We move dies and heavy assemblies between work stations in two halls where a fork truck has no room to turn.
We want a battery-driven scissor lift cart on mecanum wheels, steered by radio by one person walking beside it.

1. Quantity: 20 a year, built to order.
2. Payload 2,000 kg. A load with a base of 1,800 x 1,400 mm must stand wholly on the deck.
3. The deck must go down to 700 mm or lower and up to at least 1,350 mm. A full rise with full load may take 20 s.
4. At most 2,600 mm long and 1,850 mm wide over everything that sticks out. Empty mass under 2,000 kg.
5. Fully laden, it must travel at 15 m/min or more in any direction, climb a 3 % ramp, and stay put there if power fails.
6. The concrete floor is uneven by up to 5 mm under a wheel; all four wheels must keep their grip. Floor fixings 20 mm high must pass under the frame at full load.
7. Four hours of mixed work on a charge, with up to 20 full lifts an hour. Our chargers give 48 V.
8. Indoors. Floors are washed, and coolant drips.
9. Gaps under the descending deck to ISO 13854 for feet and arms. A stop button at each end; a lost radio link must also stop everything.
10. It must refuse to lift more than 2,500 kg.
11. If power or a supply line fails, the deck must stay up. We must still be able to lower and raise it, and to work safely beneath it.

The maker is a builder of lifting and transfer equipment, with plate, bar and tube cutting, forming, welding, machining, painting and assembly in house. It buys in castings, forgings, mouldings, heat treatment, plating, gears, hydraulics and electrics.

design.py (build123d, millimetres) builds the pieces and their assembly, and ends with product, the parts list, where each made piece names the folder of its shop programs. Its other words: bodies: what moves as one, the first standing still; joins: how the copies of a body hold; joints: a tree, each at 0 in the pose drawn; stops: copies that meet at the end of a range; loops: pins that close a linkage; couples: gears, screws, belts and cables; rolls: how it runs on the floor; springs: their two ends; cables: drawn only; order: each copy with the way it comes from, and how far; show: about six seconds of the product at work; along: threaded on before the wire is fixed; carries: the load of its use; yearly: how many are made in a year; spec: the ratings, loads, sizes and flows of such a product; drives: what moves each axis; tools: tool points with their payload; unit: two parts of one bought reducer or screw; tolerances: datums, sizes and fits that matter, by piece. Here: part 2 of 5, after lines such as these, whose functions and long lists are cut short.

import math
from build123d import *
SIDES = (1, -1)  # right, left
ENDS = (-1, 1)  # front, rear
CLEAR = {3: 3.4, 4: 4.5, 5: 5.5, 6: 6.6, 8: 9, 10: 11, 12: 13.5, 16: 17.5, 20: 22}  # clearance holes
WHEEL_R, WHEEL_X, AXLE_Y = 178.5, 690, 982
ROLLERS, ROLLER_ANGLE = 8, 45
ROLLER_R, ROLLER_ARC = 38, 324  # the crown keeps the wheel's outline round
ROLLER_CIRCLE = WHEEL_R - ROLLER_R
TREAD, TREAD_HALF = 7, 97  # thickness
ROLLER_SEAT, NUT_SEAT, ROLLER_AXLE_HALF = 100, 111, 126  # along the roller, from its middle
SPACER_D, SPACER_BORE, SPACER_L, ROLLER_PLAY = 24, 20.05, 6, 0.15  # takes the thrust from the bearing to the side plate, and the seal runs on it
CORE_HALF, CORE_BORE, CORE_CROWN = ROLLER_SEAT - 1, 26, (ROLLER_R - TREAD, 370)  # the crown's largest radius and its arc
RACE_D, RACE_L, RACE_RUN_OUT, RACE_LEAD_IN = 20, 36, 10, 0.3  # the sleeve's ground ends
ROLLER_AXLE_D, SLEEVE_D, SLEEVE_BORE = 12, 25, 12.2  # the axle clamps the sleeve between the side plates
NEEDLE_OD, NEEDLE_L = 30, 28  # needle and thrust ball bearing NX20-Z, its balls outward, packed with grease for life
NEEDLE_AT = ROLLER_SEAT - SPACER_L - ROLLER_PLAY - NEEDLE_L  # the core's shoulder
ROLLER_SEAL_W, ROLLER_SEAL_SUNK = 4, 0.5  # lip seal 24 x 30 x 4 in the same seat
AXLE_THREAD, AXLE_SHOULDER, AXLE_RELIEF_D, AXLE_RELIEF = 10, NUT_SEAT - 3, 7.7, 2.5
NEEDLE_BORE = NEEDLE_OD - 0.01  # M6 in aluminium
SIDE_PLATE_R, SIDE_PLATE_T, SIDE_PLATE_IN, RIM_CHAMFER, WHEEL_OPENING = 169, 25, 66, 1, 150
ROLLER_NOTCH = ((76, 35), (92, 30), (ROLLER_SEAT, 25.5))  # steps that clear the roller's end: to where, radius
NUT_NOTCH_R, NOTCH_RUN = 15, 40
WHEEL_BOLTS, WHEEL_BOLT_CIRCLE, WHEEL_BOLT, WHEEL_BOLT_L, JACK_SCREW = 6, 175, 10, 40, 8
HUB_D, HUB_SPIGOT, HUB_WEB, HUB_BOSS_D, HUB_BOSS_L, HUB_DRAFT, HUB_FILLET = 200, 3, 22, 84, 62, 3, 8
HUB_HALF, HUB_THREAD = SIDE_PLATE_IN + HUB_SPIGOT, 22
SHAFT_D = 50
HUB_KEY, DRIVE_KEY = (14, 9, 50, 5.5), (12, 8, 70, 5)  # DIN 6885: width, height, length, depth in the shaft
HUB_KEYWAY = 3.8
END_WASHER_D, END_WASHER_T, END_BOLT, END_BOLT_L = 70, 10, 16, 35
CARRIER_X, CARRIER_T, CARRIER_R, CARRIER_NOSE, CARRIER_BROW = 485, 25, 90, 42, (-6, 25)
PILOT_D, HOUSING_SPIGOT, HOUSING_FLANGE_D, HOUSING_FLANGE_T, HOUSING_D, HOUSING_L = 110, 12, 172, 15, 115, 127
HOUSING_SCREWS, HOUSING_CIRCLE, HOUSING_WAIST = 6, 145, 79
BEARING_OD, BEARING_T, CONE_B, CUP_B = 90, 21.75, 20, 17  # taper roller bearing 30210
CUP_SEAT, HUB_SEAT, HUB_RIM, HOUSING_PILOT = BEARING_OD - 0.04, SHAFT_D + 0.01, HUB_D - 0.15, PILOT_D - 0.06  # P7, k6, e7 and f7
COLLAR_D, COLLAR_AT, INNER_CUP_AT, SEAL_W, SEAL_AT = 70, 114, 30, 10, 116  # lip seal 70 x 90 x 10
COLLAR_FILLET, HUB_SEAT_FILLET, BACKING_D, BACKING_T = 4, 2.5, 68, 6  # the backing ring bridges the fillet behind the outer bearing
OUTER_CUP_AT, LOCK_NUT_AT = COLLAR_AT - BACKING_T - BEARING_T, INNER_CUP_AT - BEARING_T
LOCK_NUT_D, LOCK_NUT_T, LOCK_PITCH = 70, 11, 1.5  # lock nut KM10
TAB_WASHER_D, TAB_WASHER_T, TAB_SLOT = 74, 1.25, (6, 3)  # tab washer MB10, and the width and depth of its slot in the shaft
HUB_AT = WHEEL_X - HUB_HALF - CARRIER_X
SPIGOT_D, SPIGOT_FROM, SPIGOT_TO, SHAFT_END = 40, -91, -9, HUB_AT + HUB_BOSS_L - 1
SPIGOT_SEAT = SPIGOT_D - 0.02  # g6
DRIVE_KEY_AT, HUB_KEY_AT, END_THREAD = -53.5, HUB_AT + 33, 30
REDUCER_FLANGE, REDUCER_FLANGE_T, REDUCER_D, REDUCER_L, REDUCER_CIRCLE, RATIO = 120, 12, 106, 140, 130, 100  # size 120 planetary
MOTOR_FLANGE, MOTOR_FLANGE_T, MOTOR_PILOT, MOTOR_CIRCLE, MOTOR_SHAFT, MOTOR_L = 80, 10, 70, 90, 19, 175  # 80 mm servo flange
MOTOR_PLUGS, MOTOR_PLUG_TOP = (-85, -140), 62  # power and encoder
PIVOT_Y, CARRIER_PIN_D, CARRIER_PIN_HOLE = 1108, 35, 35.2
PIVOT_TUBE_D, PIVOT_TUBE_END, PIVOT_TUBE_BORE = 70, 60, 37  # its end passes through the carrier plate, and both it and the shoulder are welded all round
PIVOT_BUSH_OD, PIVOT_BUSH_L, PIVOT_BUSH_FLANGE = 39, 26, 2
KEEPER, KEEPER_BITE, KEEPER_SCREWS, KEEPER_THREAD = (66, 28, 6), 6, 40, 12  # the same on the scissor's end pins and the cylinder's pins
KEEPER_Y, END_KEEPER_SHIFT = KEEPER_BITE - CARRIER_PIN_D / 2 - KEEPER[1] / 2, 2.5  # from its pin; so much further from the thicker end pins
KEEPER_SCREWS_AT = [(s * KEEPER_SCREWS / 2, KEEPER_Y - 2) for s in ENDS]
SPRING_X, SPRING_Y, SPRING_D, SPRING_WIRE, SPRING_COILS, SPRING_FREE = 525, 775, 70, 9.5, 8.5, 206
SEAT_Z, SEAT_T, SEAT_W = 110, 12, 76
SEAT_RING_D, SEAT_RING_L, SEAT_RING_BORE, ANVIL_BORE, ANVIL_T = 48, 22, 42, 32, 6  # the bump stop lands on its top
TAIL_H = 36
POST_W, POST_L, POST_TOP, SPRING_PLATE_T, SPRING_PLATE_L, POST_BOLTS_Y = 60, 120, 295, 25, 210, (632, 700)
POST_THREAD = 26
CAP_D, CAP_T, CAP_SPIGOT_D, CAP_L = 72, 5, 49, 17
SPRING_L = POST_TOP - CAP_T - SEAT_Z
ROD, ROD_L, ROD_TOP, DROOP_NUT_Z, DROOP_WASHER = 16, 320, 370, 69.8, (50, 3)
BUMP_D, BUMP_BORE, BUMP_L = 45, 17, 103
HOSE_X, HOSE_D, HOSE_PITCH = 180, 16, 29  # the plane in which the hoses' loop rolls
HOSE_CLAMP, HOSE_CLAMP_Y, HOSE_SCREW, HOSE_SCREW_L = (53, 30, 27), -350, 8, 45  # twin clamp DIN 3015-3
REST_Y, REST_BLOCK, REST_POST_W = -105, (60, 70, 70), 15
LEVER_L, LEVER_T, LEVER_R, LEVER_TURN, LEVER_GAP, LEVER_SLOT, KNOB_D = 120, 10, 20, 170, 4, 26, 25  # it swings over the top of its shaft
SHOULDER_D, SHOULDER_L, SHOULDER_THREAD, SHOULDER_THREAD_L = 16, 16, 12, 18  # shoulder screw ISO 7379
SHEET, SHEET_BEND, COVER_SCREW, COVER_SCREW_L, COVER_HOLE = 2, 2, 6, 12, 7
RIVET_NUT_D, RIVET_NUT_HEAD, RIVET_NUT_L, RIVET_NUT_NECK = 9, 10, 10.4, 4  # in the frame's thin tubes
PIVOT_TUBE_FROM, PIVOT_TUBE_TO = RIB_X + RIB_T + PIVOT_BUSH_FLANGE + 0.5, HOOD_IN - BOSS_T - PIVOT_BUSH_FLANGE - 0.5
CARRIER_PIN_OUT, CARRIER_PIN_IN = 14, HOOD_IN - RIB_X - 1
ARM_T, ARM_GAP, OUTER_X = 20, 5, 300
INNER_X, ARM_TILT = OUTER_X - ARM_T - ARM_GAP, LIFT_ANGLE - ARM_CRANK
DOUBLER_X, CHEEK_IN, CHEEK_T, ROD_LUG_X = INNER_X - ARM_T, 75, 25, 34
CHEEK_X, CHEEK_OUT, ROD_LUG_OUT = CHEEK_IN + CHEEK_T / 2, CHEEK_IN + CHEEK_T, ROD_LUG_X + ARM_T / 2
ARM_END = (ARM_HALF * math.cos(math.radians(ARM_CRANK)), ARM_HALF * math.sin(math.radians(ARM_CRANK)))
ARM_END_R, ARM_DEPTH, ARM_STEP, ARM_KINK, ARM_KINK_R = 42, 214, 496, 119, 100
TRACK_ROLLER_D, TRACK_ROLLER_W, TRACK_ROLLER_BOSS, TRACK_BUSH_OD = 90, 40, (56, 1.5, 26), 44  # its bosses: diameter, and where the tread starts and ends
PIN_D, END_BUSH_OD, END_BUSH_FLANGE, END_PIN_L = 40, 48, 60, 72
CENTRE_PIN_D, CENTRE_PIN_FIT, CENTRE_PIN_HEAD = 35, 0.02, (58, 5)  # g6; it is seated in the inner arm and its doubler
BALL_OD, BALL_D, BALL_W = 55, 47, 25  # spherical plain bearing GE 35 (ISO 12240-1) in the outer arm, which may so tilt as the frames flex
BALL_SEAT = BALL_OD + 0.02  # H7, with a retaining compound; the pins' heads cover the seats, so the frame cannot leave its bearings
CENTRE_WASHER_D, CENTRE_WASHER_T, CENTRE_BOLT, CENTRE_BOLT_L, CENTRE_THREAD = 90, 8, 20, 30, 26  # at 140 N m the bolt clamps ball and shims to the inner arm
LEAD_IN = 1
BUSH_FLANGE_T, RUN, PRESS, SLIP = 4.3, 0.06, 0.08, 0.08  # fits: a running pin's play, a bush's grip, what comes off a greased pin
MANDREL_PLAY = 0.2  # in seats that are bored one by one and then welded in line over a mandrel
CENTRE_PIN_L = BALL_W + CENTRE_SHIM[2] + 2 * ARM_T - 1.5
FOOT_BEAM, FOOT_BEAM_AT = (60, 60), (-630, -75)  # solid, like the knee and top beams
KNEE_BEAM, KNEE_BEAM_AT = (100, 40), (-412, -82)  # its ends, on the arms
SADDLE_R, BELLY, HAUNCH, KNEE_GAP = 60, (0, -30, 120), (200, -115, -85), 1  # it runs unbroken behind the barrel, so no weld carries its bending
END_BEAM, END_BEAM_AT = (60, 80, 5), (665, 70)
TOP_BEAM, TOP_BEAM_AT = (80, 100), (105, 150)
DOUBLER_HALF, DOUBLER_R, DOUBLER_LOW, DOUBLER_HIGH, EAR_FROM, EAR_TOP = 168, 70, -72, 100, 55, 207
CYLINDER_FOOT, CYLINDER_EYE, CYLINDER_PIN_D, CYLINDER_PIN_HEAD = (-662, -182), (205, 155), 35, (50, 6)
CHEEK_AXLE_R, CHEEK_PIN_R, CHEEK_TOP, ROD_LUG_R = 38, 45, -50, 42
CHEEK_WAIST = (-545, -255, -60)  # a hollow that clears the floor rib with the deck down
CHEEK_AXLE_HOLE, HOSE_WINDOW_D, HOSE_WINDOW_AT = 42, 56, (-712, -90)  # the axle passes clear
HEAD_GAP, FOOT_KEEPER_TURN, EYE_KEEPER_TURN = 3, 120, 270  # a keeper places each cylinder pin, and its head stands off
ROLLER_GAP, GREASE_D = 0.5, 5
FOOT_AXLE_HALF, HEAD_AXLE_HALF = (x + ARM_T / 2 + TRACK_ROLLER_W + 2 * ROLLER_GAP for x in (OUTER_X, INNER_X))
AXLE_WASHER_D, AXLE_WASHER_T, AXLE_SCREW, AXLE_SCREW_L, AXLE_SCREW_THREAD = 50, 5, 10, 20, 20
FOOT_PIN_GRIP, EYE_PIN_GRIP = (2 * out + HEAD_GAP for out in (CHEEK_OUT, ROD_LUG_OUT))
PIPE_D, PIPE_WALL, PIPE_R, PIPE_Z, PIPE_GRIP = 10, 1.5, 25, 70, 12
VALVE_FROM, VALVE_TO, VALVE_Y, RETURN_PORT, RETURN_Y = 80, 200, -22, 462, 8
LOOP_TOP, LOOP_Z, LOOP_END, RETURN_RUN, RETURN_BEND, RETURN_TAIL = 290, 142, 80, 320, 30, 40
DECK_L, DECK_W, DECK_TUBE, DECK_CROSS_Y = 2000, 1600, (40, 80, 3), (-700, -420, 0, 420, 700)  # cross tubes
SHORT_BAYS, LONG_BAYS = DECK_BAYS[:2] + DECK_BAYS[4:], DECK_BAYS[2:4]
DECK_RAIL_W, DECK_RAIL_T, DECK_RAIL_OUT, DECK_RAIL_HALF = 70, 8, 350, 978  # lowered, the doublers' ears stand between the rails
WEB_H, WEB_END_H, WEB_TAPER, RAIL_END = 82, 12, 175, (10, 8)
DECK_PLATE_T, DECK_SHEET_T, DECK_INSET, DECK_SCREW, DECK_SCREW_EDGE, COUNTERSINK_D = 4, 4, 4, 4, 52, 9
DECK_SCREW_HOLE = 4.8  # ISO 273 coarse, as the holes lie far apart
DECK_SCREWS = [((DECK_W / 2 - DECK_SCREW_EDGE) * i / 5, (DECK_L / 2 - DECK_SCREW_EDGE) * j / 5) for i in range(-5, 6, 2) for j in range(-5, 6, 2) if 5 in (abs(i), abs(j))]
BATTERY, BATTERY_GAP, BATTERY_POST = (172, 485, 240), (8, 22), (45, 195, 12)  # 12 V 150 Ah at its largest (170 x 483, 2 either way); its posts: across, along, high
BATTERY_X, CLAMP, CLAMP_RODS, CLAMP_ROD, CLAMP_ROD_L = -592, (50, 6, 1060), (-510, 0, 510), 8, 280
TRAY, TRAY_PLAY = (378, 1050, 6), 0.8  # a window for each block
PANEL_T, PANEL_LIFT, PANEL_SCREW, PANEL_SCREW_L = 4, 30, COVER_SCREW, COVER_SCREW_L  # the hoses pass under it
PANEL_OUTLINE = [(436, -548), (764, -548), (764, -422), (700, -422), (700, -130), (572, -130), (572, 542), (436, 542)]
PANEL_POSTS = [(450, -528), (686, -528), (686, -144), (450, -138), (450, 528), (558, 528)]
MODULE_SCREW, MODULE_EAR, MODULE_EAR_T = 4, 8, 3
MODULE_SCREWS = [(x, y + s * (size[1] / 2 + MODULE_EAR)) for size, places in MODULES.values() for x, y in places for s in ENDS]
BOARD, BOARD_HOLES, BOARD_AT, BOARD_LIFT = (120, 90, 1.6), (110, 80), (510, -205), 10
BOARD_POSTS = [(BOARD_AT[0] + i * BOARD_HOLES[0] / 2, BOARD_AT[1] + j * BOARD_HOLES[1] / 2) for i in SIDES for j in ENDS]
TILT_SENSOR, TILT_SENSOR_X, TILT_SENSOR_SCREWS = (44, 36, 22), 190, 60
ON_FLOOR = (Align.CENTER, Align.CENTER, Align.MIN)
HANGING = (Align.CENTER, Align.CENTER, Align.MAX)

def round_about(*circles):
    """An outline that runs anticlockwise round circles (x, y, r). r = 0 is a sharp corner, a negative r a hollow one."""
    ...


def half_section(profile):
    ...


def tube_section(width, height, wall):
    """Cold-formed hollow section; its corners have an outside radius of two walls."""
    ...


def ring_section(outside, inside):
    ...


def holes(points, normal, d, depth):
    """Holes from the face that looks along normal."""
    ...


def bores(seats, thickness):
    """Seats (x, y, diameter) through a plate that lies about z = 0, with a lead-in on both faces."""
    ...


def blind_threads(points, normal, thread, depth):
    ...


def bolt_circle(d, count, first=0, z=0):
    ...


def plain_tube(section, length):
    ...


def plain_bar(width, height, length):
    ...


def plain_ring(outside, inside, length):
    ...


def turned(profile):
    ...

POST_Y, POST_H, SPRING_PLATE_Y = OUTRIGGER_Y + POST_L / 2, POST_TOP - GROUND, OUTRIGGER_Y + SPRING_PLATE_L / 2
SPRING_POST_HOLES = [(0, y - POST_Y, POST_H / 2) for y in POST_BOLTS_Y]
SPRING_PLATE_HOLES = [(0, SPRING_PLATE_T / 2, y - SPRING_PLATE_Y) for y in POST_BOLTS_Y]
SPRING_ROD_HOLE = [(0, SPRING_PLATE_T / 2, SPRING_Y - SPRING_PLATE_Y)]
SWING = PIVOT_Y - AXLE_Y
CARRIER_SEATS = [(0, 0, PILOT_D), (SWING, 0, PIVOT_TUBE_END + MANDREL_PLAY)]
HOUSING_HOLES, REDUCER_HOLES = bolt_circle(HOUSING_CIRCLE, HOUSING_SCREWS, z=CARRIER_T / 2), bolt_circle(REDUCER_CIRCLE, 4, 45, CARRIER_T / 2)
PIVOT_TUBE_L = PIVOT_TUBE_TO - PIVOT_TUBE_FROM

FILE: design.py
PIVOT_SHOULDER = CARRIER_X - CARRIER_T - PIVOT_TUBE_FROM - PIVOT_TUBE_L / 2
PIVOT_TUBE = [(PIVOT_TUBE_BORE, 0), (PIVOT_TUBE_D, 0), (PIVOT_TUBE_D, PIVOT_SHOULDER), (PIVOT_TUBE_END, PIVOT_SHOULDER), (PIVOT_TUBE_END, PIVOT_TUBE_L / 2, LEAD_IN),
              (PIVOT_BUSH_OD, PIVOT_TUBE_L / 2, LEAD_IN), (PIVOT_BUSH_OD, PIVOT_TUBE_L / 2 - PIVOT_BUSH_L), (PIVOT_TUBE_BORE, PIVOT_TUBE_L / 2 - PIVOT_BUSH_L)]
CARRIER_PIN = [(0, -CARRIER_PIN_OUT), (CARRIER_PIN_D, -CARRIER_PIN_OUT, 1), (CARRIER_PIN_D, CARRIER_PIN_IN, 2), (0, CARRIER_PIN_IN)]
KEEPER_SLOT = KEEPER[2] + 0.5
SEAT_RING = [(SEAT_RING_BORE, 0), (SEAT_RING_D, 0), (SEAT_RING_D, SEAT_RING_L, 1), (ANVIL_BORE, SEAT_RING_L, 1), (ANVIL_BORE, SEAT_RING_L - ANVIL_T), (SEAT_RING_BORE, SEAT_RING_L - ANVIL_T)]
SPRING_CAP = [(ROD, 0), (CAP_D, 0, 0.5), (CAP_D, CAP_T, 0.5), (CAP_SPIGOT_D, CAP_T), (CAP_SPIGOT_D, CAP_L, 2), (ROD, CAP_L)]


def make_spring_post():
    with BuildPart() as post:
        Box(POST_W, POST_L, POST_H)
        blind_threads(SPRING_POST_HOLES, (0, 0, 1), 12, POST_THREAD)
    return post.part


def make_spring_plate():
    with BuildPart() as plate:
        Box(POST_W, SPRING_PLATE_T, SPRING_PLATE_L)
        holes(SPRING_PLATE_HOLES, (0, 1, 0), CLEAR[12], SPRING_PLATE_T)
        holes(SPRING_ROD_HOLE, (0, 1, 0), CLEAR[ROD], SPRING_PLATE_T)
    return plate.part


def make_suspension_spring():
    return plain_ring(SPRING_D, SPRING_D - 2 * SPRING_WIRE, SPRING_L)


def make_spring_cap():
    return turned(SPRING_CAP)


def make_bump_stop():
    return plain_ring(BUMP_D, BUMP_BORE, BUMP_L)


def make_carrier_plate():
    """The wheel's axis is the origin, the pivot lies toward x."""
    tail, (back, high) = SPRING_Y - AXLE_Y - SEAT_W / 2 + TAIL_H / 2, CARRIER_BROW
    nose = [(SWING + back, -high, CARRIER_NOSE), (SWING, 0, CARRIER_NOSE), (SWING + back, high, CARRIER_NOSE)]
    with BuildPart() as plate:
        extrude(round_about((0, 0, CARRIER_R), *nose, (0, 0, CARRIER_R), (tail, TAIL_H / 2 - CARRIER_R, TAIL_H / 2)), amount=CARRIER_T / 2, both=True)
        bores(CARRIER_SEATS, CARRIER_T)
        holes(HOUSING_HOLES, (0, 0, 1), 10, CARRIER_T)
        holes(REDUCER_HOLES, (0, 0, 1), 8, CARRIER_T)
    return plate.part


def make_pivot_tube():
    with BuildPart() as tube:
        revolve(half_section(PIVOT_TUBE), axis=Axis.Z)
        mirror(about=Plane.XY)
    return tube.part


def make_spring_seat():
    back = CARRIER_X - SPRING_X
    with BuildPart() as seat:
        extrude(round_about((back, -SEAT_W / 2, 0), (0, 0, SEAT_W / 2), (back, SEAT_W / 2, 0)), amount=SEAT_T / 2, both=True)
        Hole(SEAT_RING_D / 2 + 0.15)
    return seat.part


def make_seat_ring():
    return turned(SEAT_RING)


def keeper_slot(d, end):
    """Across the -y side of a pin; it ends at that z."""
    with Locations((0, -d / 2, end)):
        Box(d, 2 * KEEPER_BITE, KEEPER_SLOT, align=HANGING, mode=Mode.SUBTRACT)


def make_carrier_pin():
    with BuildPart() as pin:
        revolve(half_section(CARRIER_PIN), axis=Axis.Z)
        keeper_slot(CARRIER_PIN_D, 0)
    return pin.part


def make_pin_keeper():
    with BuildPart() as keeper:
        with BuildSketch():
            RectangleRounded(*KEEPER[:2], 3)
            with Locations(*[(x, y - KEEPER_Y) for x, y in KEEPER_SCREWS_AT]):
                Circle(CLEAR[8] / 2, mode=Mode.SUBTRACT)
        extrude(amount=KEEPER[2] / 2, both=True)
    return keeper.part


# Wheel drives
HOUSING_OUTSIDE = [(HOUSING_PILOT, -HOUSING_SPIGOT, 1), (HOUSING_PILOT, 0), (HOUSING_FLANGE_D, 0, 1), (HOUSING_FLANGE_D, HOUSING_FLANGE_T, 1), (HOUSING_D, HOUSING_FLANGE_T), (HOUSING_D, HOUSING_L, 1)]
HOUSING_INSIDE = [(CUP_SEAT, HOUSING_L, 1), (CUP_SEAT, OUTER_CUP_AT), (HOUSING_WAIST, OUTER_CUP_AT), (HOUSING_WAIST, INNER_CUP_AT), (CUP_SEAT, INNER_CUP_AT), (CUP_SEAT, -HOUSING_SPIGOT, 1)]
FLANGE_HOLES = bolt_circle(HOUSING_CIRCLE, HOUSING_SCREWS, z=HOUSING_FLANGE_T)
WHEEL_SHAFT = [(0, SPIGOT_FROM), (SPIGOT_SEAT, SPIGOT_FROM, 1), (SPIGOT_SEAT, SPIGOT_TO), (SHAFT_D, SPIGOT_TO, 1), (SHAFT_D, COLLAR_AT), (COLLAR_D, COLLAR_AT, 0.5),
               (COLLAR_D, HUB_AT, 2), (HUB_SEAT, HUB_AT), (HUB_SEAT, SHAFT_END, 1), (0, SHAFT_END)]
THREAD_RELIEF = (SHAFT_D - 2.4, LOCK_NUT_AT, 3.15)  # diameter, from, width
KEYWAYS = [(DRIVE_KEY, SPIGOT_D, DRIVE_KEY_AT), (HUB_KEY, SHAFT_D, HUB_KEY_AT)]


def make_bearing_housing():
    with BuildPart() as housing:
        revolve(half_section(HOUSING_OUTSIDE + HOUSING_INSIDE), axis=Axis.Z)
        holes(FLANGE_HOLES, (0, 0, 1), CLEAR[10], HOUSING_FLANGE_T)
    return housing.part


def key_seat(key, d, at):
    """The floor of a keyway on a shaft's +x side."""
    return Plane(origin=(d / 2 - key[3], 0, at), x_dir=(0, 0, 1), z_dir=(1, 0, 0))


def make_wheel_shaft():
    with BuildPart() as shaft:
        revolve(half_section(WHEEL_SHAFT), axis=Axis.Z)
        for z, radius in ((COLLAR_AT, COLLAR_FILLET), (HUB_AT, HUB_SEAT_FILLET)):
            fillet(shaft.edges().filter_by(GeomType.CIRCLE).filter_by_position(Axis.Z, z - 0.1, z + 0.1).sort_by(SortBy.RADIUS)[0], radius)
        extrude(Pos(0, 0, THREAD_RELIEF[1]) * ring_section(COLLAR_D, THREAD_RELIEF[0]), amount=THREAD_RELIEF[2], mode=Mode.SUBTRACT)
        blind_threads([(0, 0, SHAFT_END)], (0, 0, 1), END_BOLT, END_THREAD)
        for key, d, at in KEYWAYS:
            with BuildSketch(key_seat(key, d, at)):
                SlotOverall(key[2], key[0])
            extrude(amount=key[1], mode=Mode.SUBTRACT)
        with BuildSketch(Plane(origin=(SHAFT_D / 2 - TAB_SLOT[1], 0, SPIGOT_TO), x_dir=(0, 0, 1), z_dir=(1, 0, 0))):
            SlotCenterToCenter(2 * (LOCK_NUT_AT - SPIGOT_TO), TAB_SLOT[0])
        extrude(amount=TAB_SLOT[1], mode=Mode.SUBTRACT)
    return shaft.part


BACKING_RING = [(SHAFT_D + 0.1, 0), (BACKING_D, 0), (BACKING_D, BACKING_T), (SHAFT_D + 0.1, BACKING_T, COLLAR_FILLET)]


def make_backing_ring():
    return turned(BACKING_RING)


def make_end_washer():
    return plain_ring(END_WASHER_D, CLEAR[END_BOLT], END_WASHER_T)


# Wheels; z points outward from the wheel's middle
HUB_FLOOR, HUB_BOSS_TOP = HUB_WEB - HUB_HALF, HUB_BOSS_L - HUB_HALF
HUB = [(SHAFT_D, -HUB_HALF, HUB_SEAT_FILLET), (HUB_RIM, -HUB_HALF, 0.5), (HUB_RIM, HUB_HALF, 0.5), (WHEEL_OPENING, HUB_HALF), (WHEEL_OPENING - 2 * HUB_DRAFT, HUB_FLOOR),
       (HUB_BOSS_D + HUB_DRAFT, HUB_FLOOR), (HUB_BOSS_D, HUB_BOSS_TOP), (SHAFT_D, HUB_BOSS_TOP)]
HUB_BOLT_HOLES = {s: bolt_circle(WHEEL_BOLT_CIRCLE, WHEEL_BOLTS, z=s * HUB_HALF) for s in SIDES}
SIDE_PLATE = [(HUB_D, 0), (2 * SIDE_PLATE_R, 0, RIM_CHAMFER), (2 * SIDE_PLATE_R, SIDE_PLATE_T), (WHEEL_OPENING, SIDE_PLATE_T), (WHEEL_OPENING, HUB_SPIGOT), (HUB_D, HUB_SPIGOT)]
PLATE_BOLT_HOLES = bolt_circle(WHEEL_BOLT_CIRCLE, WHEEL_BOLTS, z=SIDE_PLATE_T)
JACK_HOLES = bolt_circle(WHEEL_BOLT_CIRCLE, 2, 90, SIDE_PLATE_T)  # screws in them press the plate off the hub
ROLLER_SLEEVE = [(SLEEVE_BORE, 0), (SLEEVE_D, 0), (SLEEVE_D, ROLLER_SEAT - RACE_L - RACE_RUN_OUT), (RACE_D, ROLLER_SEAT - RACE_L), (RACE_D, ROLLER_SEAT, RACE_LEAD_IN), (SLEEVE_BORE, ROLLER_SEAT)]
ROLLER_AXLE = [(0, 0), (ROLLER_AXLE_D, 0), (ROLLER_AXLE_D, AXLE_SHOULDER, 0.5), (AXLE_RELIEF_D, AXLE_SHOULDER), (AXLE_RELIEF_D, AXLE_SHOULDER + AXLE_RELIEF),
               (AXLE_THREAD, AXLE_SHOULDER + AXLE_RELIEF), (AXLE_THREAD, ROLLER_AXLE_HALF, 1), (0, ROLLER_AXLE_HALF)]


def make_wheel_hub():
    with BuildPart() as hub:
        revolve(half_section(HUB), axis=Axis.Z)
        fillet(hub.edges().filter_by_position(Axis.Z, HUB_FLOOR - 0.1, HUB_FLOOR + 0.1).filter_by(GeomType.CIRCLE), HUB_FILLET)
        with Locations((0, 0, -HUB_HALF)):
            Box(SHAFT_D / 2 + HUB_KEYWAY, HUB_KEY[0], HUB_BOSS_L, align=(Align.MIN, Align.CENTER, Align.MIN), mode=Mode.SUBTRACT)
        for s, points in HUB_BOLT_HOLES.items():
            blind_threads(points, (0, 0, s), WHEEL_BOLT, HUB_THREAD)
    return hub.part


def roller_place(hand, k):
    """Roller k on a wheel of that hand (1 right, -1 left): z is its axle, x points away from the wheel's axis."""
    return Rot(0, 0, 360 * k / ROLLERS) * Pos(ROLLER_CIRCLE, 0, 0) * Rot(-hand * ROLLER_ANGLE, 0, 0)


def notch_section(radius):
    with BuildSketch() as notch:
        with Locations((NOTCH_RUN / 2, 0)):
            SlotCenterToCenter(NOTCH_RUN, 2 * radius)
    return notch.sketch


def side_plate(hand):
    """Its inner face is z = 0. Each roller has a stepped notch inside, a seat for its nut outside, and a hole between the two."""
    with BuildPart() as seat:
        for to, radius in ROLLER_NOTCH:
            extrude(Pos(0, 0, to) * notch_section(radius), amount=-to / 2)
        extrude(Pos(0, 0, NUT_SEAT) * notch_section(NUT_NOTCH_R), amount=2 * SIDE_PLATE_T)
        Cylinder(ROLLER_AXLE_D / 2 + 0.015, ROLLER_AXLE_HALF, align=ON_FLOOR)
    with BuildPart() as plate:
        revolve(half_section(SIDE_PLATE), axis=Axis.Z)
        holes(PLATE_BOLT_HOLES, (0, 0, 1), CLEAR[WHEEL_BOLT], SIDE_PLATE_T)
        holes(JACK_HOLES, (0, 0, 1), JACK_SCREW, SIDE_PLATE_T)
        with Locations(*[Pos(0, 0, -SIDE_PLATE_IN) * roller_place(hand, k) for k in range(ROLLERS)]):
            add(seat.part, mode=Mode.SUBTRACT)
    return plate.part


def make_right_hand_side_plate():
    return side_plate(1)


def make_left_hand_side_plate():
    with BuildPart() as plate:
        add(mirror(make_right_hand_side_plate(), about=Plane.XZ, mode=Mode.PRIVATE))
    return plate.part


def crown(z, r=ROLLER_R, arc=ROLLER_ARC):
    """A barrel's radius at z, if it is r in the middle."""
    return r - arc + math.sqrt(arc ** 2 - z * z)


def barrel_section(half, *size):
    middle, end = crown(0, *size), crown(half, *size)
    with BuildSketch(Plane.XZ) as section:
        with BuildLine():
            ThreePointArc((end, -half), (middle, 0), (end, half))
            Polyline((end, half), (0, half), (0, -half), (end, -half))
        make_face()
    return section.sketch


CORE_SEAT = [(NEEDLE_OD + 0.6, CORE_HALF), (NEEDLE_BORE, CORE_HALF - 0.3), (NEEDLE_BORE, NEEDLE_AT), (CORE_BORE, NEEDLE_AT)]
ROLLER_SPACER = [(SPACER_BORE, 0), (SPACER_D, 0), (SPACER_D, SPACER_L, RACE_LEAD_IN), (SPACER_BORE, SPACER_L)]


def make_roller_core():
    with BuildPart() as core:
        revolve(barrel_section(CORE_HALF, *CORE_CROWN), axis=Axis.Z)
        revolve(half_section([(0, 0), (0, CORE_HALF), *CORE_SEAT, (CORE_BORE, 0)]), axis=Axis.Z, mode=Mode.SUBTRACT)
        split(bisect_by=Plane.XY)
        mirror(about=Plane.XY)
    return core.part


def make_roller_tread():
    with BuildPart() as tread:
        revolve(barrel_section(TREAD_HALF), axis=Axis.Z)
        fillet(tread.edges().filter_by(GeomType.CIRCLE).filter_by(lambda e: e.is_closed), 2)
        revolve(barrel_section(CORE_HALF, *CORE_CROWN), axis=Axis.Z, mode=Mode.SUBTRACT)
    return tread.part


def make_roller_sleeve():
    with BuildPart() as sleeve:
        revolve(half_section(ROLLER_SLEEVE), axis=Axis.Z)
        mirror(about=Plane.XY)
    return sleeve.part


def make_roller_spacer():
    return turned(ROLLER_SPACER)


def make_roller_axle():
    with BuildPart() as axle:
        revolve(half_section(ROLLER_AXLE), axis=Axis.Z)
        mirror(about=Plane.XY)
    return axle.part


# Scissor
AXLE_HOLE, CYLINDER_PIN_HOLE = PIN_D + MANDREL_PLAY, CYLINDER_PIN_D + MANDREL_PLAY
OUTER_SEATS = [(-ARM_END[0], -ARM_END[1], AXLE_HOLE), (0, 0, BALL_SEAT), (*ARM_END, END_BUSH_OD)]
INNER_SEATS = [(-ARM_END[0], -ARM_END[1], END_BUSH_OD), (0, 0, CENTRE_PIN_D), (*ARM_END, AXLE_HOLE)]
DOUBLER_SEATS, CHEEK_SEATS, ROD_LUG_SEATS = [(0, 0, CENTRE_PIN_D)], [(*CYLINDER_FOOT, CYLINDER_PIN_HOLE), (*HOSE_WINDOW_AT, HOSE_WINDOW_D)], [(0, 0, CYLINDER_PIN_HOLE)]
CHEEK_KEEPER_HOLES, LUG_KEEPER_HOLES = ([tuple(Vector(x, y).rotate(Axis.Z, turn) + Vector(at)) for x, y in KEEPER_SCREWS_AT]
                                        for turn, at in ((FOOT_KEEPER_TURN, (*CYLINDER_FOOT, -CHEEK_T / 2)), (EYE_KEEPER_TURN, (0, 0, ARM_T / 2))))


def arm(seats):
    edge, step = ARM_DEPTH / 2, ARM_END[1] + ARM_END_R
    half = [(-ARM_END[0], -ARM_END[1], ARM_END_R), (-ARM_STEP - 4, 4 - step, 4), (-ARM_STEP + 10, -edge - 6, -6), (ARM_KINK, ARM_KINK_R - edge, ARM_KINK_R)]
    with BuildPart() as plate:
        extrude(round_about(*half, *[(-u, -v, r) for u, v, r in half]), amount=ARM_T / 2, both=True)
        bores(seats, ARM_T)
    return plate.part


def make_outer_arm():
    return arm(OUTER_SEATS)


def make_inner_arm():
    return arm(INNER_SEATS)


def make_doubler():
    low, side = DOUBLER_LOW + DOUBLER_R, DOUBLER_HALF - DOUBLER_R
    with BuildPart() as doubler:
        extrude(round_about((-side, low, DOUBLER_R), (side, low, DOUBLER_R), (DOUBLER_HALF - 14, EAR_TOP - 6, 6), (EAR_FROM + 16, EAR_TOP - 16, 16),
                            (EAR_FROM - 10, DOUBLER_HIGH + 10, -10), (6 - DOUBLER_HALF, DOUBLER_HIGH - 6, 6)), amount=ARM_T / 2, both=True)
        bores(DOUBLER_SEATS, ARM_T)
    return doubler.part


def make_cylinder_cheek():
    """Its upper end hooks over the knee beam."""
    axle, (foot, foot_v), (knee, knee_v) = (-ARM_END[0], -ARM_END[1]), FOOT_BEAM_AT, KNEE_BEAM_AT
    heel, toe, hump, deep = knee - KNEE_BEAM[0] / 2, knee + KNEE_BEAM[0] / 2, foot_v + FOOT_BEAM[1] / 2 + 6, knee_v - 85
    with BuildPart() as cheek:
        with BuildSketch():
            add(round_about((*axle, CHEEK_AXLE_R), (*CYLINDER_FOOT, CHEEK_PIN_R), CHEEK_WAIST, (heel, deep, 0), (toe, knee_v - 25, 25), (toe, CHEEK_TOP - 25, 25),
                            (foot + 46, CHEEK_TOP + 5, -5), (foot + 32, hump, 6), (foot - 32, hump, 6), (foot - 46, CHEEK_TOP + 5, -5)))
            with Locations((knee, knee_v + KNEE_BEAM[1] / 2)):
                Rectangle(KNEE_BEAM[0] + KNEE_GAP, BELLY[2], align=(Align.CENTER, Align.MAX), mode=Mode.SUBTRACT)
        extrude(amount=CHEEK_T / 2, both=True)
        bores(CHEEK_SEATS, CHEEK_T)
        with Locations(axle):
            Hole(CHEEK_AXLE_HOLE / 2)
        blind_threads(CHEEK_KEEPER_HOLES, (0, 0, -1), 8, KEEPER_THREAD)
    return cheek.part

def make_rod_lug():
    face = TOP_BEAM_AT[0] + TOP_BEAM[0] / 2 - CYLINDER_EYE[0]
    with BuildPart() as lug:
        extrude(round_about((face, -ROD_LUG_R - 5, 0), (0, 0, ROD_LUG_R), (face, ROD_LUG_R - 5, 0)), amount=ARM_T / 2, both=True)
        bores(ROD_LUG_SEATS, ARM_T)
        holes(LUG_KEEPER_HOLES, (0, 0, 1), 8, ARM_T)
    return lug.part


STUB_L = OUTER_X - ARM_T / 2 - CHEEK_OUT
STUB_X = CHEEK_OUT + STUB_L / 2
HOSE_CLAMP_HOLE, HOSE_CLAMP_THREAD = [(0, -FOOT_BEAM[1] / 2, HOSE_X - STUB_X)], 22
TILT_SENSOR_HOLES = [(-END_BEAM[0] / 2, 0, s * TILT_SENSOR_SCREWS / 2 - TILT_SENSOR_X) for s in SIDES]


def make_foot_beam():
    with BuildPart() as beam:
        Box(*FOOT_BEAM, STUB_L)
        blind_threads(HOSE_CLAMP_HOLE, (0, -1, 0), HOSE_SCREW, HOSE_CLAMP_THREAD)
    return beam.part


def make_knee_beam():
    """Cut from plate: x runs from arm to arm, and the barrel lies in the saddle."""
    half, face, (x, y, r) = OUTER_X - ARM_T / 2, KNEE_BEAM[1] / 2, HAUNCH
    with BuildPart() as beam:
        extrude(round_about((-half, face, 0), (-half, -face, 0), (-x, y, r), BELLY, (x, y, r), (half, -face, 0), (half, face, 0),
                            (SADDLE_R, face, 0), (0, 0, -SADDLE_R), (-SADDLE_R, face, 0)), amount=KNEE_BEAM[0] / 2, both=True)
    return beam.part


def make_head_beam():
    return plain_tube(END_BEAM, 2 * OUTER_X - ARM_T)


def make_low_beam():
    with BuildPart() as beam:
        extrude(tube_section(*END_BEAM), amount=INNER_X - ARM_T / 2, both=True)
        holes(TILT_SENSOR_HOLES, (-1, 0, 0), MODULE_SCREW, END_BEAM[2])
    return beam.part


def make_mid_beam():
    return plain_tube(END_BEAM, 2 * DOUBLER_X - ARM_T)


def make_top_beam():
    return plain_bar(*TOP_BEAM, 2 * DOUBLER_X - ARM_T)


def bush_profile(bore, outside, length, flange):
    """The flange lies under z = 0. The bore is turned large, as it closes when the bush is pressed in."""
    return [(bore, -BUSH_FLANGE_T, 1), (flange, -BUSH_FLANGE_T, 0.5), (flange, 0), (outside + PRESS, 0), (outside + PRESS, length, 1), (bore, length, 0.5)]


def pin_profile(d, length, head):
    """The head lies under z = 0."""
    return [(0, -head[1]), (head[0], -head[1], 1), (head[0], 0), (d, 0), (d, length, 1), (0, length)]


END_BUSH = bush_profile(PIN_D + PRESS, END_BUSH_OD, ARM_T, END_BUSH_FLANGE)
END_PIN = [(0, -CARRIER_PIN_OUT), (PIN_D - SLIP, -CARRIER_PIN_OUT, 1), (PIN_D - SLIP, END_PIN_L, 1), (0, END_PIN_L)]
FOOT_PIN, EYE_PIN = (pin_profile(CYLINDER_PIN_D - SLIP, grip + CARRIER_PIN_OUT, CYLINDER_PIN_HEAD) for grip in (FOOT_PIN_GRIP, EYE_PIN_GRIP))
CENTRE_PIN = pin_profile(CENTRE_PIN_D - CENTRE_PIN_FIT, CENTRE_PIN_L, CENTRE_PIN_HEAD)
TRACK_ROLLER = [(TRACK_BUSH_OD, 0, 0.5), (TRACK_ROLLER_BOSS[0], 0, 0.5), TRACK_ROLLER_BOSS[:2], (TRACK_ROLLER_D, TRACK_ROLLER_BOSS[1], 1),
                (TRACK_ROLLER_D, TRACK_ROLLER_BOSS[2], 1), TRACK_ROLLER_BOSS[::2], (TRACK_ROLLER_BOSS[0], TRACK_ROLLER_W, 0.5), (TRACK_BUSH_OD, TRACK_ROLLER_W, 0.5)]
END_PIN_MIDDLE, FOOT_BUSH_X, NIPPLE, NIPPLE_THREAD, CROSS_HOLE_D = 1.5 * ARM_T + ARM_GAP, 60, 6, 9, 4
# Grease ways, one for each bush: the z of the nipple's face and of the cross hole, and the way that the nipple points
END_PIN_WAYS, EYE_PIN_WAYS = [(END_PIN[0][1], END_PIN_MIDDLE, -1)], [(EYE_PIN[0][1], ROD_LUG_OUT + HEAD_GAP, -1)]
FOOT_PIN_WAYS = [(end, CHEEK_OUT + HEAD_GAP + s * FOOT_BUSH_X, s) for s, (_, end) in zip(ENDS, (FOOT_PIN[0], FOOT_PIN[-1]))]


def greased_pin(profile, ways, slot_end):
    d = profile[-2][0]
    with BuildPart() as pin:
        revolve(half_section(profile), axis=Axis.Z)
        for end, cross, s in ways:
            holes([(0, 0, end)], (0, 0, s), GREASE_D, abs(cross - end) + CROSS_HOLE_D)
            holes([(0, 0, end)], (0, 0, s), NIPPLE, NIPPLE_THREAD)
            holes([(d / 2, 0, cross)], (1, 0, 0), CROSS_HOLE_D, d / 2)
        keeper_slot(d + SLIP, slot_end)
    return pin.part


def make_end_pin():
    return greased_pin(END_PIN, END_PIN_WAYS, 0)


def make_cylinder_foot_pin():
    return greased_pin(FOOT_PIN, FOOT_PIN_WAYS, FOOT_PIN_GRIP + KEEPER_SLOT)


def make_cylinder_eye_pin():
    return greased_pin(EYE_PIN, EYE_PIN_WAYS, EYE_PIN_GRIP + KEEPER_SLOT)


def make_centre_pin():
    with BuildPart() as pin:
        revolve(half_section(CENTRE_PIN), axis=Axis.Z)
        blind_threads([(0, 0, CENTRE_PIN_L)], (0, 0, 1), CENTRE_BOLT, CENTRE_THREAD)
    return pin.part


def make_end_bush():
    return turned(END_BUSH)


def make_centre_washer():
    return plain_ring(CENTRE_WASHER_D, CLEAR[CENTRE_BOLT], CENTRE_WASHER_T)


def make_track_roller():
    return turned(TRACK_ROLLER)


def make_axle_washer():
    return plain_ring(AXLE_WASHER_D, CLEAR[AXLE_SCREW], AXLE_WASHER_T)


def track_axle(half):
    with BuildPart() as axle:
        Cylinder(PIN_D / 2, 2 * half)
        for s in SIDES:
            blind_threads([(0, 0, s * half)], (0, 0, s), AXLE_SCREW, AXLE_SCREW_THREAD)
    return axle.part


def make_foot_axle():
    return track_axle(FOOT_AXLE_HALF)


def make_head_axle():
    return track_axle(HEAD_AXLE_HALF)


def pipe(path):
    with BuildPart() as tube:
        with BuildSketch(Plane(origin=path @ 0, z_dir=path % 0)):
            add(ring_section(PIPE_D, PIPE_D - 2 * PIPE_WALL))
        sweep(path=path)
    return tube.part


def make_pressure_pipe():
    """Both pipes are drawn in the cylinder's coordinates."""
    with BuildLine() as path:
        FilletPolyline(*[(x, VALVE_Y, z) for x, z in ((VALVE_TO - PIPE_GRIP, PIPE_Z), (LOOP_TOP, PIPE_Z), (LOOP_TOP, LOOP_Z), (LOOP_END, LOOP_Z))], radius=PIPE_R)
    return pipe(path.wire())


RETURN_START = RETURN_PORT - 30 + PIPE_GRIP
RETURN_WAY = Vector(-math.cos(math.radians(RETURN_BEND)), 0, math.sin(math.radians(RETURN_BEND)))
RETURN_END = Vector(RETURN_START - RETURN_RUN, RETURN_Y, PIPE_Z) + RETURN_WAY * RETURN_TAIL


def make_return_pipe():
    with BuildLine() as path:
        FilletPolyline((RETURN_START, RETURN_Y, PIPE_Z), (RETURN_START - RETURN_RUN, RETURN_Y, PIPE_Z), RETURN_END, radius=PIPE_R)
    return pipe(path.wire())


# Deck
def mitred_tube(length):
    """+x is the frame's outside."""
    with BuildPart() as tube:
        extrude(tube_section(*DECK_TUBE), amount=length / 2, both=True)
        for s in SIDES:
            split(bisect_by=Plane(origin=(DECK_TUBE[0] / 2, 0, s * length / 2), z_dir=(1, 0, -s)))
    return tube.part


def make_deck_side_tube():
    return mitred_tube(DECK_L)


def make_deck_end_tube():
    return mitred_tube(DECK_W)


def make_deck_cross_tube():
    return plain_tube(DECK_TUBE, DECK_W - 2 * DECK_TUBE[0])


def stringer(bay):
    return plain_tube(DECK_TUBE, bay[1] - bay[0] - DECK_TUBE[0])


def make_short_stringer():
    return stringer(SHORT_BAYS[0])


def make_long_stringer():
    return stringer(LONG_BAYS[0])


def make_deck_rail():
    return plain_bar(DECK_RAIL_W, DECK_RAIL_T, 2 * DECK_RAIL_HALF)


def make_deck_rail_web():
    half = [(DECK_RAIL_HALF - WEB_TAPER, -WEB_H), (DECK_RAIL_HALF, -WEB_END_H), (DECK_RAIL_HALF, DECK_RAIL_T)]
    with BuildPart() as web:
        with BuildSketch():
            Polygon(*half, *[(-y, z) for y, z in reversed(half)], align=None)  # tapered to clear the hoods
        extrude(amount=DECK_RAIL_T / 2, both=True)
    return web.part


RAIL_END_L = DECK_RAIL_W - 5


def make_rail_end():
    return plain_bar(RAIL_END[1], RAIL_END[0], RAIL_END_L)


def make_rest_block():
    return plain_bar(*REST_BLOCK)


def deck_panel(thickness, hole):
    with BuildPart() as panel:
        with BuildSketch():
            RectangleRounded(DECK_W - 2 * DECK_INSET, DECK_L - 2 * DECK_INSET, 3)
            with Locations(*DECK_SCREWS):
                Circle(hole / 2, mode=Mode.SUBTRACT)
        extrude(amount=thickness)
    return panel.part


def make_deck_plate():
    return deck_panel(DECK_PLATE_T, DECK_SCREW)


def make_deck_sheet():
    with BuildPart() as sheet:
        add(deck_panel(DECK_SHEET_T, DECK_SCREW_HOLE))
        with Locations(*[(x, y, DECK_SHEET_T) for x, y in DECK_SCREWS]):
            Cone(0, COUNTERSINK_D / 2, COUNTERSINK_D / 2, align=HANGING, mode=Mode.SUBTRACT)
    return sheet.part


# Made pieces of the electrics
CLAMP_HOLES = [(0, CLAMP[1] / 2, y) for y in CLAMP_RODS]


def make_battery_tray():
    with BuildPart() as tray:
        with BuildSketch():
            RectangleRounded(*TRAY[:2], 10)
            with GridLocations(BATTERY[0] + BATTERY_GAP[0], BATTERY[1] + BATTERY_GAP[1], 2, 2):
                RectangleRounded(BATTERY[0] + TRAY_PLAY, BATTERY[1] + TRAY_PLAY, 8, mode=Mode.SUBTRACT)
        extrude(amount=TRAY[2])
        holes([(0, y, TRAY[2]) for y in CLAMP_RODS], (0, 0, 1), CLEAR[CLAMP_ROD], TRAY[2])
    return tray.part


def make_battery_clamp():
    with BuildPart() as clamp:
        Box(*CLAMP)
        holes(CLAMP_HOLES, (0, 1, 0), CLEAR[CLAMP_ROD], CLAMP[1])
    return clamp.part


def make_control_panel():
    with BuildPart() as panel:
        with BuildSketch() as flat:
            Polygon(*PANEL_OUTLINE, align=None)
            fillet(flat.vertices(), 4)
            for points, d in ((PANEL_POSTS, CLEAR[PANEL_SCREW]), (MODULE_SCREWS, MODULE_SCREW), (BOARD_POSTS, 3)):
                with Locations(*points):
                    Circle(d / 2, mode=Mode.SUBTRACT)
        extrude(amount=PANEL_T)
    return panel.part


def make_controller_board():
    with BuildPart() as board:
        with BuildSketch():
            Rectangle(*BOARD[:2])
            with GridLocations(*BOARD_HOLES, 2, 2):
                Circle(1.6, mode=Mode.SUBTRACT)
        extrude(amount=BOARD[2])
    return board.part


SPANNER = {6: 10, 8: 13, 10: 16, 16: 24, 18: 24, 20: 30}


def hexagon(across_flats, height):
    with BuildPart() as prism:
        with BuildSketch():
            RegularPolygon(across_flats / 2, 6, major_radius=False)
        extrude(amount=height)
        revolve(half_section([(0, 0), (1.16 * across_flats, 0), (1.16 * across_flats, height, 0.08 * across_flats), (0, height)]), axis=Axis.Z, mode=Mode.INTERSECT)
    return prism.part


def socket_screw(d, length, head, key, deep, top=0):
    """head: the head's profile, from the shank outward."""
    with BuildPart() as screw:
        revolve(half_section([(0, -length), (d, -length, 0.1 * d), *head, (0, top)]), axis=Axis.Z)
        with BuildSketch(Plane.XY.offset(top)):
            RegularPolygon(key / 2, 6, major_radius=False)
        extrude(amount=-deep, mode=Mode.SUBTRACT)
    return screw.part


def make_cap_screw(d, length):  # ISO 4762
    head, key = {3: (5.5, 2.5), 4: (7, 3), 6: (10, 5), 8: (13, 6), 10: (16, 8), 12: (18, 10)}[d]
    return socket_screw(d, length, [(d, 0), (head, 0), (head, d, 0.1 * d)], key, 0.55 * d, d)


def make_button_screw(length):  # ISO 7380 M6
    return socket_screw(6, length, [(6, 0), (10.5, 0), (10.5, 0.5), (8.8, 2), (5, 3.3)], 4, 2, 3.3)


def make_axle_screw():  # ISO 7380 M10 x 20
    return socket_screw(AXLE_SCREW, AXLE_SCREW_L, [(AXLE_SCREW, 0), (17.5, 0), (17.5, 0.8), (14.6, 3.3), (8.3, 5.5)], 6, 3.3, 5.5)


def make_deck_screw():  # ISO 10642 M4 x 8
    return socket_screw(DECK_SCREW, 8, [(DECK_SCREW, (DECK_SCREW - COUNTERSINK_D) / 2), (COUNTERSINK_D, 0)], 2.5, 1.5)


def make_shoulder_screw():  # ISO 7379; its shoulder bears at z = 0
    top = SHOULDER_L + 11
    return socket_screw(SHOULDER_THREAD, SHOULDER_THREAD_L, [(SHOULDER_THREAD, 0), (SHOULDER_D, 0), (SHOULDER_D, SHOULDER_L), (24, SHOULDER_L), (24, top, 1)], 8, 6, top)


def make_hexagon_bolt(d, length):  # ISO 4017
    with BuildPart() as bolt:
        add(hexagon(SPANNER[d], {10: 6.4, 16: 10, 20: 12.5}[d]))
        revolve(half_section([(0, -length), (d, -length, 0.6), (d, 0), (0, 0)]), axis=Axis.Z)
    return bolt.part


def make_nut(d, height, insert=0):  # ISO 4032; with an insert, ISO 7040
    with BuildPart() as nut:
        add(hexagon(SPANNER[d], height))
        if insert:
            with Locations((0, 0, height)):
                Cone(0.47 * SPANNER[d], 0.4 * SPANNER[d], insert, align=ON_FLOOR)
        Hole(d / 2)
    return nut.part


def make_threaded_rod(d, length):
    return turned([(0, -length), (d, -length, 0.6), (d, 0), (0, 0)])


def make_board_standoff():
    with BuildPart() as standoff:
        add(hexagon(5.5, BOARD_LIFT))
        Cylinder(1.5, 6, align=HANGING)
        holes([(0, 0, BOARD_LIFT)], (0, 0, 1), 3, 7)
    return standoff.part


def make_rivet_nut():  # as set; the collar that it folds behind the wall is left off
    sunk = (RIVET_NUT_D - RIVET_NUT_HEAD) / 2
    return turned([(COVER_SCREW, -RIVET_NUT_L), (RIVET_NUT_D, -RIVET_NUT_L, 0.4), (RIVET_NUT_D, sunk), (RIVET_NUT_HEAD, 0), (7.2, 0), (7.2, -RIVET_NUT_NECK), (COVER_SCREW, -RIVET_NUT_NECK)])


def make_parallel_key(key):  # DIN 6885 A
    with BuildPart() as bar:
        with BuildSketch():
            SlotOverall(key[2], key[0])
        extrude(amount=key[1])
        chamfer(bar.edges().filter_by(Plane.XY), 0.4)
    return bar.part


def make_hose_clamp():  # both halves and the cover plate as one
    with BuildPart() as clamp:
        Box(*HOSE_CLAMP, align=ON_FLOOR)
        holes([(s * HOSE_PITCH / 2, HOSE_CLAMP[1] / 2, HOSE_CLAMP[2] / 2) for s in SIDES], (0, 1, 0), HOSE_D + 0.2, HOSE_CLAMP[1])
        Hole(CLEAR[HOSE_SCREW] / 2)
    return clamp.part


def make_grease_nipple():  # DIN 71412 A
    with BuildPart() as nipple:
        add(hexagon(7, 3))
        revolve(half_section([(0, -5.5), (NIPPLE, -5.5, 0.6), (NIPPLE, 3), (4.9, 4.4), (4.9, 5.8), (6.5, 6.8), (6.5, 7.9), (3.2, 10.5), (0, 10.5)]), axis=Axis.Z)
    return nipple.part


def make_ball_knob():  # DIN 319, with its stud
    with BuildPart() as knob:
        with Locations((0, 0, 0.4 * KNOB_D)):
            Sphere(KNOB_D / 2)
        split(bisect_by=Plane.XY)
        Cylinder(4, LEVER_T, align=HANGING)
    return knob.part


def make_needle_bearing():  # rings, needles and thrust balls as one, with their running clearance
    return turned([(RACE_D + 0.04, 0), (NEEDLE_OD, 0, 0.4), (NEEDLE_OD, NEEDLE_L, 0.4), (RACE_D + 0.04, NEEDLE_L)])


def make_roller_seal():
    """The air side is z = 0."""
    return turned([(NEEDLE_OD, 0, 0.3), (NEEDLE_OD, ROLLER_SEAL_W, 0.3), (28, ROLLER_SEAL_W), (28, 1.2), (26.4, 1.2), (25.4, 3), (SPACER_D, 2.6), (25.4, 0)])


def make_centre_bearing_ring():
    with BuildPart() as ring:
        Cylinder(BALL_OD / 2, ARM_T)
        chamfer(ring.edges().filter_by(GeomType.CIRCLE), LEAD_IN)
        Sphere(BALL_D / 2 + 0.05, mode=Mode.SUBTRACT)
    return ring.part


def make_centre_bearing_ball():
    with BuildPart() as ball:
        extrude(ring_section(BALL_OD, CENTRE_PIN_D), amount=BALL_W / 2, both=True)
        Sphere(BALL_D / 2, mode=Mode.INTERSECT)
    return ball.part


def make_track_bush():
    return turned([(PIN_D + RUN, 0, 0.4), (TRACK_BUSH_OD, 0, 0.6), (TRACK_BUSH_OD, TRACK_ROLLER_W, 0.6), (PIN_D + RUN, TRACK_ROLLER_W, 0.4)])


def make_pivot_bush():
    inside, end = CARRIER_PIN_D + RUN, PIVOT_BUSH_FLANGE - PIVOT_BUSH_L
    return turned([(inside, end), (PIVOT_BUSH_OD, end, 0.6), (PIVOT_BUSH_OD, 0), (47, 0), (47, PIVOT_BUSH_FLANGE), (inside, PIVOT_BUSH_FLANGE, 1)])


def make_bearing_cup():
    """The cup's back is z = 0, the cone's back z = BEARING_T."""
    return turned([(73.5, 0), (BEARING_OD, 0, 1), (BEARING_OD, CUP_B), (83.2, CUP_B)])


def make_bearing_cone():  # with its rollers and cage
    nose = BEARING_T - CONE_B
    return turned([(SHAFT_D, nose), (59, nose), (59, 3), (75.1, 3), (82.5, 16), (78, 19), (68, 19), (68, BEARING_T), (SHAFT_D, BEARING_T, 1)])


def make_shaft_seal():
    """The air side is z = 0."""
    return turned([(BEARING_OD, 0, 0.7), (BEARING_OD, SEAL_W, 0.7), (84.5, SEAL_W), (84.5, 2.8), (76, 2.8), (76, 9.5), (74.6, 9.5), (COLLAR_D, 7.2), (74, 2.8), (74.4, 0)])


def make_lock_nut():
    with BuildPart() as nut:
        revolve(half_section([(SHAFT_D, 0), (61, 0), (LOCK_NUT_D, 2.5), (LOCK_NUT_D, LOCK_NUT_T), (SHAFT_D, LOCK_NUT_T)]), axis=Axis.Z)
        with PolarLocations(LOCK_NUT_D / 2, 4):
            Box(5, 6, 3 * LOCK_NUT_T, mode=Mode.SUBTRACT)
    return nut.part


def make_tab_washer():  # the tab that is driven into the nut's slot from the housing's open end is drawn bent, the others flat
    with BuildPart() as washer:
        with BuildSketch():
            add(ring_section(61, SHAFT_D + 0.1))
            with PolarLocations(TAB_WASHER_D / 2, 13):
                Rectangle(8, TAB_SLOT[0] - 0.5, align=(Align.MAX, Align.CENTER))
            with Locations((SHAFT_D / 2, 0)):
                Rectangle(2 * TAB_SLOT[1] - 1, TAB_SLOT[0] - 0.1)
        extrude(amount=TAB_WASHER_T)
        with Locations((LOCK_NUT_D / 2 - 1.5, 0, 0)):
            Box(TAB_WASHER_T, TAB_SLOT[0] - 0.5, 6, align=ON_FLOOR)
    return washer.part


# Reducer and motor: the mounting face is z = 0 and the body lies behind it
OUTPUT_D, OUTPUT_L, PLANETS_D, PLANETS_AT, SUN_D, INPUT_D, PILOT_L = 65, 92, 84, -20, 20, 40, 5
MOTOR_SHAFT_L, MOTOR_KEY, ROTOR = 35, (6, 2.5, 25), (44, -115, -25)
MOTOR_HOLES = bolt_circle(MOTOR_CIRCLE, 4, 45)


def make_reducer_case():
    with BuildPart() as case:
        for size, at, thickness in ((REDUCER_FLANGE, 0, REDUCER_FLANGE_T), (MOTOR_FLANGE, 25 - REDUCER_L, 25)):
            with BuildSketch(Plane.XY.offset(at)):
                RectangleRounded(size, size, size / 12)
            extrude(amount=-thickness)
        Cylinder(REDUCER_D / 2, REDUCER_L - 25, align=HANGING)
        Cylinder(PILOT_D / 2 - 0.02, PILOT_L, align=ON_FLOOR)
        holes(bolt_circle(REDUCER_CIRCLE, 4, 45), (0, 0, 1), CLEAR[8], REDUCER_FLANGE_T)
        holes([(0, 0, PILOT_L)], (0, 0, 1), OUTPUT_D + 0.1, PILOT_L + OUTPUT_L)
        holes([(0, 0, PLANETS_AT + 0.2)], (0, 0, 1), PLANETS_D + 1, PLANETS_AT + OUTPUT_L + 0.4)
        holes([(0, 0, -OUTPUT_L)], (0, 0, 1), INPUT_D + 0.1, REDUCER_L - OUTPUT_L - 5.8)
        holes([(0, 0, -REDUCER_L)], (0, 0, -1), INPUT_D - 10, 6)
        holes([(0, 0, -REDUCER_L)], (0, 0, -1), MOTOR_PILOT, 4)
        holes(bolt_circle(MOTOR_CIRCLE, 4, 45, -REDUCER_L), (0, 0, -1), 6, 14)
    return case.part


def make_reducer_output():
    deep = PILOT_L - SPIGOT_FROM - CARRIER_T + 3
    with BuildPart() as output:
        revolve(half_section([(0, 20 - OUTPUT_L), (SUN_D + 0.2, 20 - OUTPUT_L), (SUN_D + 0.2, -OUTPUT_L), (PLANETS_D, -OUTPUT_L), (PLANETS_D, PLANETS_AT), (OUTPUT_D, PLANETS_AT),
                              (OUTPUT_D, PILOT_L), (0, PILOT_L)]), axis=Axis.Z)
        with Locations((0, 0, PILOT_L)):
            Cylinder(SPIGOT_D / 2, deep, align=HANGING, mode=Mode.SUBTRACT)
            Box(SPIGOT_D / 2 + 3.3, DRIVE_KEY[0], deep, align=(Align.MIN, Align.CENTER, Align.MAX), mode=Mode.SUBTRACT)
    return output.part


def make_reducer_input():
    back, bottom = 6 - REDUCER_L, MOTOR_SHAFT_L + 2 - REDUCER_L
    with BuildPart() as sun:
        revolve(half_section([(MOTOR_SHAFT, back), (INPUT_D, back), (INPUT_D, -OUTPUT_L - 0.3), (SUN_D, -OUTPUT_L - 0.3), (SUN_D, 19.7 - OUTPUT_L), (0, 19.7 - OUTPUT_L), (0, bottom), (MOTOR_SHAFT, bottom)]), axis=Axis.Z)
        with Locations((0, 0, back)):
            Box(MOTOR_SHAFT / 2 + MOTOR_KEY[1] + 0.3, MOTOR_KEY[0], bottom - back, align=(Align.MIN, Align.CENTER, Align.MIN), mode=Mode.SUBTRACT)
    return sun.part


def make_motor_case():
    with BuildPart() as case:
        with BuildSketch():
            RectangleRounded(MOTOR_FLANGE, MOTOR_FLANGE, 6)
        extrude(amount=-MOTOR_L)
        with Locations(*bolt_circle(MOTOR_CIRCLE + 8, 4, 45, -MOTOR_FLANGE_T)):
            Box(22, 22, MOTOR_L, align=HANGING, mode=Mode.SUBTRACT)  # room for the screws
        Cylinder(MOTOR_PILOT / 2 - 0.02, 3, align=ON_FLOOR)
        holes(MOTOR_HOLES, (0, 0, 1), CLEAR[6], MOTOR_FLANGE_T)
        with Locations(*[Plane(origin=(0, MOTOR_PLUG_TOP, z), z_dir=(0, 1, 0)) for z in MOTOR_PLUGS]):
            Cylinder(11, MOTOR_PLUG_TOP - MOTOR_FLANGE / 2, align=HANGING)  # keyed plugs
        holes([(0, 0, 3)], (0, 0, 1), MOTOR_SHAFT + 0.1, MOTOR_L - 8)
        holes([(0, 0, ROTOR[2] + 0.5)], (0, 0, 1), ROTOR[0] + 1, ROTOR[2] - ROTOR[1] + 1)
    return case.part


def make_motor_rotor():
    d, back, front = ROTOR
    with BuildPart() as rotor:
        revolve(half_section([(0, 13 - MOTOR_L), (MOTOR_SHAFT, 13 - MOTOR_L), (MOTOR_SHAFT, back), (d, back), (d, front), (MOTOR_SHAFT, front), (MOTOR_SHAFT, MOTOR_SHAFT_L, 0.5), (0, MOTOR_SHAFT_L)]), axis=Axis.Z)
        with Locations((0, 0, MOTOR_SHAFT_L - 2)):
            Box(MOTOR_SHAFT / 2 + MOTOR_KEY[1], MOTOR_KEY[0], MOTOR_KEY[2], align=(Align.MIN, Align.CENTER, Align.MAX))  # its key
    return rotor.part


def along_x(d, start, end, y=0, z=0, mode=Mode.ADD):
    with Locations(Plane(origin=(start, y, z), z_dir=(1, 0, 0))):
        Cylinder(d / 2, end - start, align=ON_FLOOR, mode=mode)
